**Kick-off: rough boring head with two cutting edges, BT40**

Job shops with BT40 machining centres open cast and drilled holes before a finishing head takes the last cut. Our range has a gap here: the next smaller head stops at 52 mm and the next larger starts at 70. We need an adjustable twin-edge rough boring head, complete with its shank, to fill it.

**What it must do**
- Bore any diameter from 52 to 70 mm, without exchange parts.
- Reach 100 mm deep, even in a 52 mm hole.
- Take 3 mm a side at 0.35 mm per revolution in steel, at 150 m/min. Aluminium jobs run up to 3,000 rpm.
- Show its approximate diameter on the tool. The final size is set on a presetter, to within 0.1 mm on diameter, with the two edges level within 0.1 mm.
- After a crash, let the shop renew the cutting end with hand keys and keep the shank, with its pull stud left in place.

**What it must fit**
- BT40 spindle to JIS B 6339: 7:24 taper, 44.45 mm at the gauge line, 63 mm flange, M16 pull stud.
- CCMT 09T304 inserts, which these shops already stock. Customers supply inserts and pull stud.
- Tool changer: no more than 170 mm from gauge line to cutting edge, and no more than 3 kg.

**Surroundings**
Enclosed machines, flood coolant, steel and iron chips. Many of these machines have no coolant through the spindle, so don't rely on it.

**Numbers**
We expect to sell 1,500 a year. Parts and assembly should cost no more than 110 US dollars. Buyers compare this tool on price, so spend money only where it holds size or survives the cut.

Processes and suppliers are open.

## Design

**What the cut asks for**

Cast holes are neither round nor central, so I size for more than the brief's cut: 3.5 mm a side at 0.4 mm per revolution, or 0.2 mm an edge. That is 0.7 mm² of chip. At about 2,100 N/mm² in steel, each edge takes 1,500 N tangentially. I allow 600 N of feed force and 300 N radially. At 70 mm the torque is 2 × 1,500 N × 0.035 m = 105 Nm. With the edges opposite each other, the radial forces cancel as long as both cut alike.

The 52 mm hole governs the outside. I make the neck and head 50 mm across, which leaves 1 mm a side. The 50 mm neck begins 30 mm ahead of the gauge line and the edge lies at 150, so the tool reaches 120 mm deep.

**Nine millimetres of travel inside a 50 mm head**

Going from 52 to 70 mm means 9 mm of travel for each insert. The obvious layout puts two slides end to end in one cross groove. Each then has only half the head: 23 mm of guide when in, and 14 when out. I lay them side by side instead, each with a rib in its own half of a 12 mm groove. Each rib is guided over 45 mm at the smallest bore and 36 at the largest. The inserts' rake faces also come within 0.06 mm of the centre plane, where they belong, give or take the 0.13 mm that class M allows in insert thickness.

Serrated faces would hold a slide well, but they mean matched ground teeth on three pieces. At this price I use plain ground faces and let friction hold. Two M6 screws per slide at 9 Nm give about 9 / (0.2 × 0.006) = 7.5 kN each. At a friction of 0.12, 15 kN holds 1.8 kN along the travel, against 300 N from the cut. At 3,000 rpm, a 0.1 kg slide with all its mass 25 mm out would pull 0.1 × 314² × 0.025 = 246 N.

A rib needs play to slide: 0.03 mm on each side. With flat seats the slide could settle anywhere in that play. I therefore let the two seats fall away from the middle at 12 degrees, like a roof. The slope, 0.21, is steeper than the friction, so clamping pulls each rib against its outer groove wall. The tangential force pushes the same way. It also tries to tip the slide: 1,500 N acting 28 mm above the wall is 42 Nm. The clamps, 11.8 mm inside the seat's outer edge, resist with about 177 Nm.

For setting, an M4 socket set screw in the side of the body pushes a 4 mm dowel pressed into the rib. One turn is 0.7 mm, or 1.4 mm of diameter, so 0.1 mm is 26 degrees of the key. The dowel runs in a blind slot whose ends stop the slide 0.25 mm beyond each end of the range. A micrometer dial would read finer, but the presetter does that job already. A line on the slide against 1 mm ticks on the body shows diameter in 2 mm steps. Bare ticks would give the user no number to count from, so the long ones at 50, 60 and 70 carry their figures, engraved 2.7 mm high on both sides of the body. I leave out a return spring: the user backs the screw out and pushes the slide in with a piece of wood, held against its flank clear of the insert. A thumb there would lie beside the insert's sharp edge, so the instructions call for the wood.

**A head that comes off without touching the pull stud**

One solid piece would be cheapest, but a crash would scrap the ground taper. A central bolt from the rear could hold a separate head, but the pull stud would have to come out first. From the front, the groove and slides are in the way. So the joint locks from the side. A 28 mm pilot enters a ground socket with 0.015 mm of play, and an M10 × 1 screw with a 60 degree cone presses into a seat in the pilot. The seat lies 0.2 mm nearer the shoulder than the screw does, so the cone touches only the rear flank and wedges the shoulder onto the neck. The pilot is 28 mm long in a 30 mm socket and can't bottom first.

I estimate that friction in this joint carries about 40 Nm, which is still to be tested. I don't rely on it. An 8 mm dowel through the pilot has both ends in slots in the socket. If one end took all 105 Nm at 16.75 mm radius, it would see 6.3 kN, or 125 MPa in shear over 50 mm². With 3.5 mm from its hole to the middle of the contact, bending adds 6,300 × 3.5 / 50 = 440 MPa, against about 2,000 MPa for a dowel at 60 HRC. The line contact on the slot comes to about 3,200 MPa. Hardened faces take some 4,000 MPa at rest, soft ones far less. Whether the case lasts under repeated cuts must be worked out before release.

**Steels and how they are worked**

The shank and body need hard faces over a tough core, so both are case-hardening steel 20MnCr5. At 1,500 a year forging dies wouldn't pay. Both are turned from bar, milled, carburised about 0.6 mm deep and ground. Grinding asks for reliefs at the socket floor, the pilot root and behind the flange, and milling asks for slots with round ends or corners. Threads must be painted before carburising, or they come out brittle.

The slides are different. Behind the insert pocket's corner only about 1.5 mm of steel remains, and a case from both sides would leave almost no core. They are milled from 42CrMo4, hardened through to about 44 HRC, and ground in pairs. One slide drawing serves both sides. The lock screw is turned from the same steel, because catalogue cone points are blunter and draw in less.

Everything else is bought: M6 × 25 clamp screws, spring washers, M4 × 16 set screws with a locking patch, dowels and M4 insert screws.

**Putting it together**

The cross pin is pressed through the pilot until it stands 6 mm out on each side, and a dowel into each rib. Insert screws go into the pockets. Each slide is laid in the groove with its dowel in its slot, then washers and clamp screws go on to a light drag. The adjusting screws are run in until they touch, the size is set, and the slides are clamped. Last, the head goes into the shank, is twisted against the drive until the pin touches, and is locked.

**Check against the brief**

- Bores 52 to 70 mm: met; the stops allow 51.5 to 70.5.
- 100 mm deep at 52 mm: met, 120 mm. At that setting the adjusting screw stands 2 mm out of its flat and passes the bore wall with only 0.6 mm to spare. From about 53 mm up it is inside the 50 mm circle.
- Cut of 3 mm a side at 0.35 mm per revolution: clamps and drive pin are sized for more, but the fatigue life of that pin's slots is open; chatter and insert seating to be tested. 150 m/min is only 680 to 920 rpm.
- 3,000 rpm: clamp friction is ample by calculation; balance to be tested.
- Diameter shown on the tool: met. The ticks give 2 mm steps, with longer ones at 50, 60 and 70 that carry those figures on both sides.
- Set size within 0.1 mm and edges level within 0.1 mm: to be tested after clamping. Level isn't assured: class M inserts vary by ±0.05 mm, so two can differ by the whole 0.1 mm before the slides add their share. Either the slides get a height adjustment or the inserts must be matched in pairs.
- Cutting end renewed with hand keys, pull stud in place: met, with one screw.
- BT40 and CCMT 09T304: met by the drawn sizes; the ground taper is to be gauged.
- 170 mm: met, 150 mm. 3 kg: met, about 320 cm³ of steel, or 2.5 kg, so the body needs no lightening.
- No reliance on coolant through the spindle: flood coolant has only 1 mm a side to get past the neck in a deep 52 mm hole, so cooling and chip flow there are to be tested. Chips 3 mm wide can't come back through that gap; for blind holes the neck and body need chip channels, which aren't in the model yet.
- 110 dollars: not costed; parts and assembly still have to be priced. The plain groove, one slide drawing, bar stock and bought screws serve it.

I accept some weak spots. The head has no coolant outlet, and the shank's bore opens into the socket, so it needs a solid pull stud and through-spindle coolant switched off. The edges can't be stepped in height. The insert screw's thread is whole for only 4 mm before it breaks out of the slide's sloping back. That leaves about 30 mm² in shear against the screw's 8.8 mm² in tension, so the screw would break before the thread strips. Because slides are ground in pairs, they must be replaced in pairs.

design.py (build123d, millimetres) builds the pieces and their assembly, and ends with product, the parts list, where each made piece names the folder of its shop programs. Its other words: bodies: what moves as one, the first standing still; joins: how the copies of a body hold; joints: a tree, each at 0 in the pose drawn; after: joints that move first; holds_by: the pair that keeps a setting, or hand, or load; stops: copies that meet at the end of a range; followers: pushed along until they touch; order: each copy with the way it comes from, and how far; show: about six seconds of the product at work; stands: false if it is held, hung or bolted down; mounted: what a wall, door or bench holds; comes_out: pulls right out; spins: how it spins; pushed: stays until it is moved on; part_of: the larger machine; yearly: how many are made in a year; spec: the ratings, loads, sizes and flows of such a product.

FILE: design.py
"""Twin-edge rough boring head, 52 to 70 mm, on a BT40 shank, as sold: without inserts and pull stud.

It cuts with level edges only, under flood coolant.
Shank, body and slides are built with Z forward along the tool's axis and X along the slides' travel.
"""
from math import radians, sin, tan

from build123d import *


# Shank: BT40 to JIS B 6339, from the gauge line
GAUGE_D, TAPER, TAPER_L = 44.45, 7 / 24, 65.4
FLANGE_D, FLANGE_BACK, FLANGE_FRONT = 63, 2, 27
VEE_Z, VEE_W, VEE_ROOT_D, VEE_ANGLE = 16.6, 10, 53, 60
DRIVE_W, DRIVE_FLOOR, DRIVE_END = 16.1, 22.6, 23.5
STUD_D, STUD_PITCH, STUD_DEPTH = 16, 2, 32  # BT40 stud seat, M16
STUD_PILOT_D, STUD_PILOT_L = 17, 9  # the thread's core runs on into the socket
BODY_D, NECK_END, NECK_CONE, NECK_STEP = 50, 75, 3, 0.15  # the step is where the grinding ends
BREAK, ROOT_R = 0.5, 0.5

# Coupling, size 5
SOCKET_D, SOCKET_L, PILOT_L, LEAD = 28, 30, 28, 1
RELIEF_W, RELIEF_DEPTH, RELIEF_RAMP, RELIEF_R = 2.5, 0.4, 0.7, 0.8  # grinding reliefs
PILOT_PLAY = 0.015
PILOT_D = SOCKET_D - PILOT_PLAY
CROSS_D, CROSS_L, CROSS_AT, CROSS_MOUTH = 8, 40, 8, 9.5  # the pin through the pilot that drives the head
CROSS_SLOT_W, CROSS_SLOT_L, CROSS_SLOT_DEPTH, CROSS_SLOT_R = 8.2, 44, 13, 2.5  # takes both its ends
DOWEL_OVER = 0.01  # an m6 dowel is so much larger than its hole
LOCK_D, LOCK_PITCH, LOCK_AT, LOCK_SUNK, LOCK_MOUTH = 10, 1, 14, 2.5, 11  # M10 x 1; LOCK_AT is from the joint
LOCK_L, LOCK_TIP_D, LOCK_CONE = 13, 4, 60
LOCK_KEY, LOCK_CHAMFER = 5.05, 0.7  # for a 5 mm key
LOCK_KEY_DEPTH, LOCK_DRILL_D, LOCK_DRILL_DEPTH = 4, 5.1, 5
SEAT_OFFSET, SEAT_DEPTH = 0.2, 8  # the seat lies nearer the shoulder, so the screw draws the head in
LOCK_TIP = BODY_D / 2 - LOCK_SUNK - LOCK_L
LOCK_POINT = (LOCK_D - LOCK_TIP_D) / 2 / tan(radians(LOCK_CONE / 2))
SEAT_R = LOCK_TIP_D / 2 + SEAT_OFFSET + (SOCKET_D / 2 - LOCK_TIP) * tan(radians(LOCK_CONE / 2))

# Body, from its shoulder; the far half repeats the near one
RIDGE, ROOF = 51, 12  # the two seats fall away from the axis like a roof
GROOVE_W, GROOVE_FLOOR = 12, 44.5
PLAY = 0.03  # on each side of a rib
RIDGE_BREAK_W, RIDGE_BREAK_DEPTH = 1, 1.3  # the groove's edges clear the ribs' unground roots
SCALE_FLAT, SCALE_FLAT_END = 22.8, 27
SIDE_FLAT, SIDE_FLAT_END, SIDE_FLAT_R = 23, 32, 3
CLAMP_D, CLAMP_PITCH, CLAMP_XS, CLAMP_Y = 6, 1, (-9, 3), 11
CLAMP_L, CLAMP_TAP_Z, CLAMP_DRILL_Z = 25, 35.5, 32.5
CLAMP_MOUTH, CLAMP_MOUTH_Z = 6.3, 47.5  # the threads start below the seat
ADJUST_D, ADJUST_PITCH, ADJUST_Z = 4, 0.7, 41.3
ADJUST_L = 16
PIN_D, PIN_L, PIN_IN, PIN_X, PIN_Y = 4, 12, 6, 7, 3
PIN_DRILL_D, PIN_DRILL_DEPTH = 3.8, 8  # runs on above the pin's seat, whose step stops the pin
PIN_SLOT_W, PIN_SLOT_FLOOR = 4.5, 38  # its ends stop the slide

# Range and scale
BORE_MIN, BORE_MAX, BORE_SET, OVERRUN = 52, 70, 53, 0.25
TRAVEL, SET_OUT = (BORE_MAX - BORE_MIN) / 2, (BORE_SET - BORE_MIN) / 2
PIN_SLOT_X, PIN_SLOT_L = PIN_X - TRAVEL / 2, TRAVEL + 2 * OVERRUN + PIN_D + DOWEL_OVER
INDEX_X, INDEX_L, TICK_L, TICK_LONG, TICK_DEPTH = 5.5, 5, 3, 4.5, 0.15
TICKS = [(INDEX_X - (bore - BORE_MIN) / 2, TICK_L if bore % 10 else TICK_LONG) for bore in range(46, 80, 2)]  # 2 of diameter each
FIGURES, FIGURE_UNIT, FIGURE_STEP, FIGURE_LINE, FIGURE_GAP = (50, 60, 70), 1.2, 2, 0.3, 0.8  # a digit is one unit wide and two high
DIGITS = {  # strokes, in units from the upper left
    "0": [(0, 0), (1, 0), (1, -2), (0, -2), (0, 0)],
    "5": [(1, 0), (0, 0), (0, -1), (1, -1), (1, -2), (0, -2)],
    "6": [(1, 0), (0, 0), (0, -2), (1, -2), (1, -1), (0, -1)],
    "7": [(0, 0), (1, 0), (1, -2)],
}

# Slide, at the smallest bore, from the ridge; its insert looks toward -X
RIB_END, HEEL_Z, FRONT_Z, EDGE_Z = -6, 10.5, 23.5, 24
RIB_Y = GROOVE_W / 2 - PLAY
HEEL_X, FLANK_X, FRONT_RELIEF = 22, -23.5, 5
BOSS_X, BOSS_CHAMFER = -9, 1.5
WALL_T, WALL_TOP, WALL_FOOT, WALL_R = 5, (-8, 22.2), 15, 3
RECESS_X, RECESS_R = -10, 6.5  # its end is a full round, which keeps 1.5 of steel behind the pocket's corner
RECESS_Y = WALL_T + RECESS_R
FACETS = [(-10, SCALE_FLAT), (-19, 13.8), (-27, 0)]  # the back of the insert's post clears the bore
SLOT_W = 6.6
SLOT_X, SLOT_RUN = (sum(CLAMP_XS) + TRAVEL) / 2, CLAMP_XS[1] - CLAMP_XS[0] + TRAVEL + 4 * OVERRUN

# Pocket for an ISO 1832 insert CCMT 09T304
INSERT_IC, INSERT_T, INSERT_CORNER, INSERT_RELIEF, INSERT_NOSE = 9.525, 3.97, 80, 7, 0.4
INSERT_SIDE, INSERT_SKEW = INSERT_IC / sin(radians(INSERT_CORNER)), INSERT_IC / tan(radians(INSERT_CORNER))
TIP_X = -BORE_MIN / 2 - INSERT_NOSE * (1 / tan(radians(INSERT_CORNER / 2)) - 1)
POCKET_CORNER = (TIP_X + INSERT_SIDE + INSERT_SKEW, EDGE_Z - INSERT_IC)
POCKET_FLOOR, CORNER_RELIEF_D, CORNER_RELIEF_IN = PLAY + INSERT_T, 4.5, 0.5
CORNER_RELIEF = (POCKET_CORNER[0] - CORNER_RELIEF_IN, POCKET_CORNER[1] + CORNER_RELIEF_IN)
SCREW_D, SCREW_PITCH, SCREW_HEAD_D, SCREW_SUNK = 4, 0.7, 5.4, 1.5
SCREW_L, SCREW_PULL = 8, 0.1  # the hole is offset toward both walls
SCREW_AT = ((TIP_X + POCKET_CORNER[0]) / 2 + SCREW_PULL / tan(radians(INSERT_CORNER / 2)), EDGE_Z - INSERT_IC / 2 - SCREW_PULL)

WASHER_ID, WASHER_OD, WASHER_T = 6.1, 9.9, 1.6
MIN_Z = (Align.CENTER, Align.CENTER, Align.MIN)
MAX_Z = (Align.CENTER, Align.CENTER, Align.MAX)
HALVES = (0, 180)


def taper_r(z):
    return (GAUGE_D + TAPER * z) / 2


def vee_half(r):
    """Half the gripper groove's width at radius r."""
    return VEE_W / 2 - (FLANGE_D / 2 - r) * tan(radians(VEE_ANGLE / 2))


def roof_z(y):
    """Height of the seats against the ridge, at y from the axis."""
    return -abs(y) * tan(radians(ROOF))


def milled_slot(length, width, corner=None):
    """The room of a slot along X, with round ends or corners, its floor on z = 0 and rounded roots."""
    with BuildPart() as slot:
        with BuildSketch():
            if corner:
                RectangleRounded(length, width, corner)
            else:
                SlotOverall(length, width)
        extrude(amount=BODY_D / 2)
        fillet(slot.edges().group_by(Axis.Z)[0], ROOT_R)
    return slot.part


def shank_outline():
    """Radius and Z, from the taper's end to the neck's face."""
    flange, root, neck, relief = FLANGE_D / 2, VEE_ROOT_D / 2, BODY_D / 2, GAUGE_D / 2 - RELIEF_DEPTH
    root_half = vee_half(root)
    return [
        (taper_r(-TAPER_L) - BREAK, -TAPER_L), (taper_r(BREAK - TAPER_L), BREAK - TAPER_L), (taper_r(0), 0),
        (relief, RELIEF_RAMP), (relief, FLANGE_BACK),
        (flange - BREAK, FLANGE_BACK), (flange, FLANGE_BACK + BREAK),
        (flange, VEE_Z - VEE_W / 2), (root, VEE_Z - root_half), (root, VEE_Z + root_half), (flange, VEE_Z + VEE_W / 2),
        (flange, FLANGE_FRONT - BREAK), (flange - BREAK, FLANGE_FRONT), (neck + NECK_STEP + NECK_CONE, FLANGE_FRONT),
        (neck + NECK_STEP, FLANGE_FRONT + NECK_CONE), (neck, FLANGE_FRONT + NECK_CONE),
        (neck, NECK_END - BREAK), (neck - BREAK, NECK_END),
    ]


def make_shank():
    socket, floor, core = SOCKET_D / 2, NECK_END - SOCKET_L, (STUD_D - STUD_PITCH) / 2
    stud, stud_floor = STUD_PILOT_D / 2, STUD_PILOT_L - TAPER_L
    drive_slot, cross_slot = milled_slot(2 * DRIVE_END, DRIVE_W), milled_slot(CROSS_SLOT_L, CROSS_SLOT_W, CROSS_SLOT_R)
    with BuildPart() as shank:
        with BuildSketch(Plane.XZ) as section:
            Polygon(
                *shank_outline(),
                (socket + LEAD, NECK_END), (socket, NECK_END - LEAD), (socket, floor + RELIEF_W),
                (socket + RELIEF_DEPTH, floor + RELIEF_W - RELIEF_RAMP), (socket + RELIEF_DEPTH, floor), (core, floor),
                (core, STUD_DEPTH - TAPER_L), (STUD_D / 2, STUD_DEPTH - TAPER_L), (STUD_D / 2, stud_floor),
                (stud + RELIEF_DEPTH, stud_floor), (stud + RELIEF_DEPTH, stud_floor - RELIEF_W + RELIEF_RAMP),
                (stud, stud_floor - RELIEF_W), (stud, BREAK - TAPER_L), (stud + BREAK, -TAPER_L), align=None)
            for root in ((GAUGE_D / 2, FLANGE_BACK), (socket, floor), (stud + RELIEF_DEPTH, stud_floor)):
                fillet(section.vertices().sort_by_distance(root)[0], RELIEF_R)
        revolve(axis=Axis.Z)
        with Locations([Rot(0, 0, turn) * Location((DRIVE_FLOOR, 0, 0), (0, 90, 0)) for turn in HALVES]):
            add(drive_slot, mode=Mode.SUBTRACT)
        with Locations((0, 0, NECK_END - CROSS_SLOT_DEPTH)):
            add(cross_slot, mode=Mode.SUBTRACT)
        with Locations(Location((0, BODY_D / 2, NECK_END - LOCK_AT), (-90, 0, 0))):
            CounterSinkHole(LOCK_D / 2, LOCK_MOUTH / 2, BODY_D / 2, 90)
    return shank.part


def make_lock_screw():
    """Stands on its tip."""
    r, tip = LOCK_D / 2, LOCK_TIP_D / 2
    with BuildPart() as screw:
        with BuildSketch(Plane.XZ):
            Polygon((0, 0), (tip, 0), (r, LOCK_POINT), (r, LOCK_L - LOCK_CHAMFER),
                    (r - LOCK_CHAMFER, LOCK_L), (0, LOCK_L), align=None)
        revolve(axis=Axis.Z)
        with Locations((0, 0, LOCK_L)):
            Hole(LOCK_DRILL_D / 2, LOCK_DRILL_DEPTH)
        with BuildSketch(Plane.XY.offset(LOCK_L)):
            RegularPolygon(LOCK_KEY / 2, 6, major_radius=False)
        extrude(amount=-LOCK_KEY_DEPTH, mode=Mode.SUBTRACT)
    return screw.part


def engrave(lines, z, way):
    """V lines (x, length) in the scale's flat, running from z along Z."""
    with BuildPart() as marks:
        for x, length in lines:
            with BuildSketch(Plane.XY.offset(z)):
                with Locations((x, SCALE_FLAT)):
                    RegularPolygon(TICK_DEPTH, 4)
            extrude(amount=way * length)
    return marks.part


def engrave_figures(z):
    """The numbers below the long ticks, hanging from z; they read with the cutting end up."""
    with BuildPart() as marks:
        with BuildSketch(Plane(origin=(0, SCALE_FLAT, z), x_dir=(-1, 0, 0), z_dir=(0, 1, 0))):
            for bore in FIGURES:
                for digit, shift in zip(str(bore), (-FIGURE_STEP / 2, FIGURE_STEP / 2)):
                    left = (bore - BORE_MIN) / 2 - INDEX_X + shift - FIGURE_UNIT / 2
                    for (x0, y0), (x1, y1) in zip(DIGITS[digit], DIGITS[digit][1:]):
                        with Locations((left + FIGURE_UNIT * (x0 + x1) / 2, FIGURE_UNIT * (y0 + y1) / 2)):
                            Rectangle(FIGURE_UNIT * abs(x1 - x0) + FIGURE_LINE, FIGURE_UNIT * abs(y1 - y0) + FIGURE_LINE)
        extrude(amount=TICK_DEPTH, both=True)
    return marks.part


def body_outline():
    """Radius and Z, from the pilot's end to the ridge."""
    pilot, r = PILOT_D / 2, BODY_D / 2
    return [
        (pilot - LEAD, -PILOT_L), (pilot, LEAD - PILOT_L), (pilot, -RELIEF_W), (pilot - RELIEF_DEPTH, RELIEF_RAMP - RELIEF_W),
        (pilot - RELIEF_DEPTH, 0), (r - BREAK, 0), (r, BREAK), (r, RIDGE),
    ]


def body_cuts():
    """What is milled and drilled for one slide, and the side flat that holds its adjusting screw."""
    r, wall, seat_edge = BODY_D / 2, GROOVE_W / 2, RIDGE + roof_z(SCALE_FLAT)
    pin_slot = milled_slot(PIN_SLOT_L, PIN_SLOT_W)
    with BuildPart() as cuts:
        with BuildSketch(Plane.YZ) as section:  # groove, seat, and the scale's flat with its 45 degree run-out
            Polygon((0, GROOVE_FLOOR), (wall, GROOVE_FLOOR), (wall, RIDGE + roof_z(wall) - RIDGE_BREAK_DEPTH),
                    (wall + RIDGE_BREAK_W, RIDGE + roof_z(wall + RIDGE_BREAK_W)), (SCALE_FLAT, seat_edge),
                    (SCALE_FLAT, SCALE_FLAT_END), (r + 1, SCALE_FLAT_END - (r + 1 - SCALE_FLAT)),
                    (r + 1, RIDGE + 1), (0, RIDGE + 1), align=None)
            fillet(section.vertices().sort_by_distance((wall, GROOVE_FLOOR, 0))[0], ROOT_R)
        extrude(amount=BODY_D, both=True)
        with BuildSketch(Plane.XZ):  # side flat
            with Locations((SIDE_FLAT, SIDE_FLAT_END)):
                RectangleRounded(r, r, SIDE_FLAT_R, align=Align.MIN)
        extrude(amount=r, both=True)
        with Locations((PIN_SLOT_X, PIN_Y, PIN_SLOT_FLOOR)):
            add(pin_slot)
        with Locations(Location((PIN_SLOT_X, PIN_Y, ADJUST_Z), (0, 90, 0))):
            Cylinder(ADJUST_D / 2, r, align=MIN_Z)
        with Locations([(x, CLAMP_Y, RIDGE) for x in CLAMP_XS]):
            Cylinder(CLAMP_MOUTH / 2, RIDGE - CLAMP_MOUTH_Z, align=MAX_Z)
            Cylinder(CLAMP_D / 2, RIDGE - CLAMP_TAP_Z, align=MAX_Z)
            Cylinder((CLAMP_D - CLAMP_PITCH) / 2, RIDGE - CLAMP_DRILL_Z, align=MAX_Z)
        add(engrave([(x, length + 1) for x, length in TICKS], seat_edge + 1, -1))
        add(engrave_figures(seat_edge - TICK_LONG - FIGURE_GAP))
    return cuts.part


def make_body():
    cuts = body_cuts()
    with BuildPart() as body:
        with BuildSketch(Plane.XZ) as section:
            Polygon((0, -PILOT_L), *body_outline(), (0, RIDGE), align=None)
            fillet(section.vertices().sort_by_distance((PILOT_D / 2, 0, 0))[0], RELIEF_R)
        revolve(axis=Axis.Z)
        with PolarLocations(0, 2):
            add(cuts, mode=Mode.SUBTRACT)
        with Locations(Location((0, SOCKET_D / 2, SEAT_OFFSET - LOCK_AT), (-90, 0, 0))):  # cone seat
            CounterSinkHole(LOCK_TIP_D / 2, SEAT_R, SEAT_DEPTH, LOCK_CONE)
        with Locations([Rot(0, 0, turn) * Location((SOCKET_D / 2, 0, -CROSS_AT), (0, 90, 0)) for turn in HALVES]):
            CounterSinkHole(CROSS_D / 2, CROSS_MOUTH / 2, SOCKET_D / 2, 90)
    return body.part


def make_slide():
    r, skew = BODY_D / 2, INSERT_SKEW / INSERT_IC
    (corner_x, corner_z), (top_x, top_z) = POCKET_CORNER, WALL_TOP
    across = Plane.XZ.offset(-PLAY)  # the inner face; the slide lies behind it
    with BuildPart() as slide:
        with BuildSketch(Plane.YZ):  # rib, seat, flat and relieved front
            Polygon((PLAY, RIB_END), (RIB_Y, RIB_END), (RIB_Y, roof_z(RIB_Y)), (SCALE_FLAT, roof_z(SCALE_FLAT)),
                    (SCALE_FLAT, FRONT_Z - SCALE_FLAT * tan(radians(FRONT_RELIEF))), (PLAY, FRONT_Z), align=None)
        extrude(amount=r, both=True)
        with BuildSketch():  # round at the heel, faceted behind the insert
            Circle(r)
            Polygon(*FACETS, (-r - 2, r), align=None, mode=Mode.SUBTRACT)
        extrude(amount=r, both=True, mode=Mode.INTERSECT)
        with BuildSketch(across) as side:  # heel, sloping wall and the flank that follows the insert's side
            Polygon((FLANK_X, RIB_END), (HEEL_X, RIB_END), (HEEL_X, HEEL_Z), (WALL_FOOT, HEEL_Z), WALL_TOP, (top_x, r + WALL_R),
                    (FLANK_X - skew * (r + WALL_R - corner_z), r + WALL_R), (FLANK_X, corner_z), align=None)
            fillet(side.vertices().sort_by_distance((top_x, top_z, 0))[0], WALL_R)
        extrude(amount=-r, mode=Mode.INTERSECT)
        with BuildSketch(Plane.XY.offset(HEEL_Z)):  # room for the screw heads
            Polygon((RECESS_X, WALL_T), (r, WALL_T), (r, r), (BOSS_X - BOSS_CHAMFER - r + SCALE_FLAT, r),
                    (BOSS_X, SCALE_FLAT - BOSS_CHAMFER), (BOSS_X, RECESS_Y + RECESS_R), (RECESS_X, RECESS_Y + RECESS_R), align=None)
            with Locations((RECESS_X, RECESS_Y)):
                Circle(RECESS_R)
        extrude(amount=r, mode=Mode.SUBTRACT)
        heel = slide.faces().filter_by(Plane.XY).sort_by(Axis.Z)[-1]
        rim = [edge for edge in heel.edges() if edge.center().X > BOSS_X / 2 and edge.center().Y > WALL_T + BREAK]
        slope = slide.edges().filter_by_position(Axis.Y, WALL_T - 0.1, WALL_T + 0.1).sort_by_distance((0, WALL_T, top_z))[0]
        chamfer([*rim, slope], BREAK)
        with BuildSketch(Plane.XY.offset(HEEL_Z)):
            with Locations((SLOT_X, CLAMP_Y)):
                SlotCenterToCenter(SLOT_RUN, SLOT_W)
        extrude(amount=-r, mode=Mode.SUBTRACT)
        with BuildSketch(across):  # insert pocket, open at the front and the flank
            Polygon(POCKET_CORNER, (corner_x - skew * 12, corner_z + 12), (corner_x - 14, corner_z + 12), (corner_x - 14, corner_z), align=None)
        extrude(amount=INSERT_T, dir=(0, 1, 0), taper=INSERT_RELIEF, mode=Mode.SUBTRACT)
        with Locations(across):
            with Locations(CORNER_RELIEF):
                Hole(CORNER_RELIEF_D / 2, INSERT_T)
            with Locations(SCREW_AT):
                Hole(SCREW_D / 2)
        with Locations((PIN_X, PIN_Y, RIB_END)):
            Cylinder(PIN_D / 2, PIN_IN, align=MIN_Z, mode=Mode.SUBTRACT)
            Cylinder(PIN_DRILL_D / 2, PIN_DRILL_DEPTH, align=MIN_Z, mode=Mode.SUBTRACT)
        add(engrave([(INDEX_X, INDEX_L + 1)], roof_z(SCALE_FLAT) - 1, 1), mode=Mode.SUBTRACT)
    return slide.part


def make_clamp_screw():
    """ISO 4762 M6."""
    with BuildPart() as screw:
        Cylinder(5, CLAMP_D, align=MIN_Z)
        fillet(screw.edges().sort_by(Axis.Z)[-1], 0.6)
        Cylinder(CLAMP_D / 2, CLAMP_L, align=MAX_Z)
        chamfer(screw.edges().sort_by(Axis.Z)[0], 0.6)
        with BuildSketch(Plane.XY.offset(CLAMP_D)):
            RegularPolygon(2.5, 6, major_radius=False)
        extrude(amount=-3.3, mode=Mode.SUBTRACT)
    return screw.part


def make_spring_washer():
    """DIN 7980 M6, pressed flat."""
    with BuildPart() as washer:
        Cylinder(WASHER_OD / 2, WASHER_T, align=MIN_Z)
        Hole(WASHER_ID / 2)
        with Locations(Location((WASHER_OD / 2, 0, WASHER_T / 2), (30, 0, 0))):
            Box(WASHER_OD / 2, 0.3, 4 * WASHER_T, mode=Mode.SUBTRACT)
    return washer.part


def make_adjusting_screw():
    """ISO 4026 M4."""
    with BuildPart() as screw:
        Cylinder(ADJUST_D / 2, ADJUST_L, align=MAX_Z)
        chamfer(screw.edges().filter_by(GeomType.CIRCLE), 0.45)
        with BuildSketch():
            RegularPolygon(1, 6, major_radius=False)
        extrude(amount=-2.5, mode=Mode.SUBTRACT)
    return screw.part


def dowel(d, length):
    """ISO 8734, m6."""
    with BuildPart() as pin:
        Cylinder((d + DOWEL_OVER) / 2, length, align=MIN_Z)
        chamfer(pin.edges().filter_by(GeomType.CIRCLE), d / 16)
    return pin.part


def make_slide_pin():
    return dowel(PIN_D, PIN_L)


def make_cross_pin():
    return dowel(CROSS_D, CROSS_L)


def make_insert_screw():
    """M4 with a 60 degree head and an ISO 10664 size 15 socket; the head's top is at z = 0."""
    r, head = SCREW_D / 2, SCREW_HEAD_D / 2
    with BuildPart() as screw:
        with BuildSketch(Plane.XZ):
            Polygon((0, 0), (0, -SCREW_L), (r - 0.4, -SCREW_L), (r, 0.4 - SCREW_L), (r, -2), (head, -0.8), (head, 0), align=None)
        revolve(axis=Axis.Z)
        fillet(screw.edges().sort_by(Axis.Z)[-1], 0.5)
        with BuildSketch():
            Circle(1.7)
            with PolarLocations(1.85, 6):
                Circle(0.65, mode=Mode.SUBTRACT)
        extrude(amount=-1.8, mode=Mode.SUBTRACT)
    return screw.part


# The tool lies on its flange with the slides toward -Y and the joint of shank and head at y = 0.
AXIS_Z = FLANGE_D / 2
HEAD = Location((0, 0, AXIS_Z), (90, 0, 0))
SIDES = [HEAD * Rot(0, 0, turn) for turn in HALVES]
SLIDES = [side * Pos(-SET_OUT, 0, RIDGE) for side in SIDES]
CLAMPS = [side * Pos(x, CLAMP_Y, RIDGE + HEEL_Z) for side in SIDES for x in CLAMP_XS]
INSERT_SCREWS = [at * Location((SCREW_AT[0], SCREW_SUNK, SCREW_AT[1]), (90, 0, 0)) for at in SLIDES]
ADJUSTERS = [side * Location((PIN_X - SET_OUT + (PIN_D + DOWEL_OVER) / 2 + ADJUST_L, PIN_Y, ADJUST_Z), (0, 90, 0)) for side in SIDES]

if __name__ == "__main__":
    slide, pin, insert_screw = make_slide(), make_slide_pin(), make_insert_screw()
    washer, clamp_screw, adjusting_screw = make_spring_washer(), make_clamp_screw(), make_adjusting_screw()
    assembly = Compound(children=[
        HEAD * Pos(0, 0, -NECK_END) * make_shank(),  # Shank-1
        Location((0, LOCK_AT, AXIS_Z + LOCK_TIP)) * make_lock_screw(),  # Lock screw-1
        HEAD * make_body(),  # Body-1
        HEAD * Location((-CROSS_L / 2, 0, -CROSS_AT), (0, 90, 0)) * make_cross_pin(),  # Cross pin-1
        *[at * slide for at in SLIDES],  # Slide
        *[at * Location((PIN_X, PIN_Y, RIB_END + PIN_IN), (180, 0, 0)) * pin for at in SLIDES],  # Slide pin
        *[at * insert_screw for at in INSERT_SCREWS],  # Insert screw
        *[at * Rot(0, 0, 60) * washer for at in CLAMPS],  # Spring washer
        *[at * Pos(0, 0, WASHER_T) * clamp_screw for at in CLAMPS],  # Clamp screw
        *[at * adjusting_screw for at in ADJUSTERS],  # Adjusting screw
    ])

FORWARD, EASED = [0, -1, 0], 360  # one turn back leaves only the washer's light drag
OUTWARD = {1: [-1, 0, 0], 2: [1, 0, 0]}
RAKE = {1: [0, 0, -1], 2: [0, 0, 1]}  # the way each pocket looks
SCREWS_OF = {1: (1, 2), 2: (3, 4)}
INNER_END, OUTER_END = -SET_OUT - OVERRUN, TRAVEL - SET_OUT + OVERRUN
TURN = 360 / ADJUST_PITCH  # degrees of an adjusting screw to a millimetre
LOCK_FREE, LOCK_OUT, CLAMP_OUT, ADJUST_OUT = 5 * 360, 12 * 360, 12 * 360, -ADJUST_L * TURN
INSERT_IN, INSERT_OUT = -250, 9 * 360  # in an empty pocket the screw runs in until its head meets the floor


def eased(n):
    return {f"clamp {k}": EASED for k in SCREWS_OF[n]}


product = {
    "name": "Twin-edge rough boring head 52-70 on a BT40 shank",
    "yearly": 1500,
    "part_of": "machining centre",
    "stands": False,
    "mounted": ["Shank-1"],
    "pieces": {
        "Shank": {"folder": "shank", "material": "case-hardening steel 20MnCr5", "finish": "bright steel", "threads": [
            {"male": False, "d": LOCK_D, "pitch": LOCK_PITCH, "from": [0, BODY_D / 2, NECK_END - LOCK_AT], "to": [0, SOCKET_D / 2, NECK_END - LOCK_AT]},
            {"male": False, "d": STUD_D, "pitch": STUD_PITCH, "from": [0, 0, STUD_PILOT_L - TAPER_L], "to": [0, 0, STUD_DEPTH - TAPER_L]}]},
        "Lock screw": {"folder": "lock_screw", "material": "alloy steel 42CrMo4", "finish": "blackened steel", "threads": [
            {"male": True, "d": LOCK_D, "pitch": LOCK_PITCH, "from": [0, 0, LOCK_L], "to": [0, 0, LOCK_POINT]}]},
        "Body": {"folder": "body", "material": "case-hardening steel 20MnCr5", "finish": "bright steel"},
        "Cross pin": {"bought": "hardened dowel pin 8 m6 x 40, steel, ISO 8734", "material": "hardened steel, 60 HRC", "finish": "ground steel", "grams": 15.8},
        "Slide": {"folder": "slide", "material": "alloy steel 42CrMo4", "finish": "blackened steel"},  # its ground faces are bright
        "Slide pin": {"bought": "hardened dowel pin 4 m6 x 12, steel, ISO 8734", "material": "hardened steel, 60 HRC", "finish": "ground steel", "grams": 1.2},
        "Insert screw": {"bought": "insert screw M4 x 8, 60 degree head, T15", "material": "hardened steel", "finish": "bright steel", "grams": 0.8, "threads": [
            {"male": True, "d": SCREW_D, "pitch": SCREW_PITCH, "from": [0, 0, -2], "to": [0, 0, -SCREW_L]}]},
        "Spring washer": {"bought": "spring lock washer M6, DIN 7980, square section, 6.1 x 9.9 x 1.6", "material": "spring steel", "finish": "blackened steel", "grams": 0.49},
        "Clamp screw": {"bought": "ISO4762 M6x25", "finish": "blackened steel"},
        "Adjusting screw": {"bought": "ISO4026 M4x16 with locking patch DIN 267-28", "finish": "blackened steel"},
    },
    "bodies": {
        "shank": ["Shank-1"],
        "lock screw": ["Lock screw-1"],
        "head": ["Body-1", "Cross pin-1", *[f"Spring washer-{k}" for k in range(1, 5)]],  # the washers spring up under an eased screw
        **{f"clamp screw {k}": [f"Clamp screw-{k}"] for k in range(1, 5)},
        **{f"adjusting screw {n}": [f"Adjusting screw-{n}"] for n in OUTWARD},
        **{f"slide {n}": [f"Slide-{n}", f"Slide pin-{n}"] for n in OUTWARD},
        **{f"insert screw {n}": [f"Insert screw-{n}"] for n in OUTWARD},
    },
    "joins": [["Cross pin-1", "Body-1", "press"], *[[f"Slide pin-{n}", f"Slide-{n}", "press"] for n in OUTWARD]],
    "joints": [
        {"name": "lock", "type": "screw", "on": "shank", "moves": "lock screw", "at": [0, LOCK_AT, AXIS_Z], "axis": [0, 0, 1],
         "pitch": LOCK_PITCH, "range": [0, LOCK_OUT], "comes_out": True},
        {"name": "coupling", "type": "slide", "on": "shank", "moves": "head", "at": [0, 0, AXIS_Z], "axis": FORWARD,
         "range": [0, SOCKET_L], "after": {"lock": LOCK_FREE}, "comes_out": True, "holds_by": ["Lock screw-1", "Body-1"]},
        *[{"name": f"clamp {k}", "type": "screw", "on": "head", "moves": f"clamp screw {k}", "at": at.position, "axis": FORWARD,
           "pitch": CLAMP_PITCH, "range": [0, CLAMP_OUT], "comes_out": True} for k, at in enumerate(CLAMPS, 1)],
        # an adjusting screw also backs out while its slide is clamped
        *[{"name": f"adjust {n}", "type": "screw", "on": "head", "moves": f"adjusting screw {n}", "at": at.position, "axis": OUTWARD[n],
           "pitch": ADJUST_PITCH, "range": [ADJUST_OUT, OUTER_END * TURN], "after": eased(n), "comes_out": True} for n, at in enumerate(ADJUSTERS, 1)],
        *[{"name": f"size {n}", "type": "slide", "on": "head", "moves": f"slide {n}", "at": at.position, "axis": OUTWARD[n],
           "range": [INNER_END, OUTER_END], "after": eased(n), "holds_by": [f"Slide-{n}", "Body-1"]} for n, at in enumerate(SLIDES, 1)],
        *[{"name": f"insert {n}", "type": "screw", "on": f"slide {n}", "moves": f"insert screw {n}", "at": at.position, "axis": RAKE[n],
           "pitch": SCREW_PITCH, "range": [INSERT_IN, INSERT_OUT], "comes_out": True} for n, at in enumerate(INSERT_SCREWS, 1)],
    ],
    "followers": [{"joint": f"size {n}", "between": [f"Slide pin-{n}", f"Adjusting screw-{n}"], "pushed": True} for n in OUTWARD],
    "stops": [{"joint": f"size {n}", "at": end, "between": [f"Slide pin-{n}", "Body-1"]} for n in OUTWARD for end in (INNER_END, OUTER_END)],
    "spins": {"axis": FORWARD, "at": [0, 0, AXIS_Z]},  # it doesn't spin by itself: the machine's spindle holds and turns it
    "order": [
        {"put": ["Shank-1"]},
        {"group": "head", "steps": [
            {"put": ["Body-1"]},
            {"put": ["Cross pin-1"], "from": [1, 0, 0], "travel": CROSS_L},
            *[step for n in OUTWARD for step in (
                {"group": f"slide {n}", "steps": [
                    {"put": [f"Slide-{n}"]},
                    {"put": [f"Slide pin-{n}"], "from": [0, 1, 0], "travel": 10},
                    {"put": [f"Insert screw-{n}"], "from": RAKE[n], "travel": 12}]},
                {"put": [f"@slide {n}"], "from": FORWARD, "travel": 45})],
            {"put": [f"Spring washer-{k}" for k in range(1, 5)], "from": FORWARD, "travel": 20},
            {"put": [f"Clamp screw-{k}" for k in range(1, 5)], "from": FORWARD, "travel": 40},
            *[{"put": [f"Adjusting screw-{n}"], "from": OUTWARD[3 - n], "travel": 20} for n in OUTWARD]]},
        {"put": ["@head"], "from": FORWARD, "travel": 35},
        {"put": ["Lock screw-1"], "from": [0, 0, 1], "travel": 25},
    ],
    "show": [
        {"move": {**eased(1), **eased(2)}, "seconds": 0.7},
        {"move": {f"adjust {n}": (TRAVEL - SET_OUT) * TURN for n in OUTWARD}, "seconds": 2.3},
        {"move": {f"clamp {k}": 0 for k in range(1, 5)}, "seconds": 0.7},
        {"move": {"spin": 720}, "seconds": 2.5, "steady": True},
    ],
    "spec": {
        "size": [FLANGE_D, TAPER_L + NECK_END + RIDGE + FRONT_Z, FLANGE_D],
        "grams": 2500,
        "mates": [["Shank-1", "BT40 holder"], ["Shank-1", "BT40 stud seat"], ["Slide-1", "CCMT 09 pocket"], ["Slide-2", "CCMT 09 pocket"]],
        "work": [{"drive": f"adjust {n}", "by": "finger", "out": f"size {n}", "travel": TRAVEL, "newtons": 100} for n in OUTWARD],  # on a 2 mm key
        "loads": [  # a cut 3.5 deep at 0.2 an edge in steel, at the inserts' corners: 300 N radial, 1500 N tangential, 600 N of feed
            {"on": f"Slide-{n}", "newtons": 1640, "way": [300 * s, 600, 1500 * s], "at": (at * Pos(-BORE_MIN / 2, PLAY, EDGE_Z)).position}
            for n, s, at in zip(OUTWARD, (1, -1), SLIDES)],
    },
}
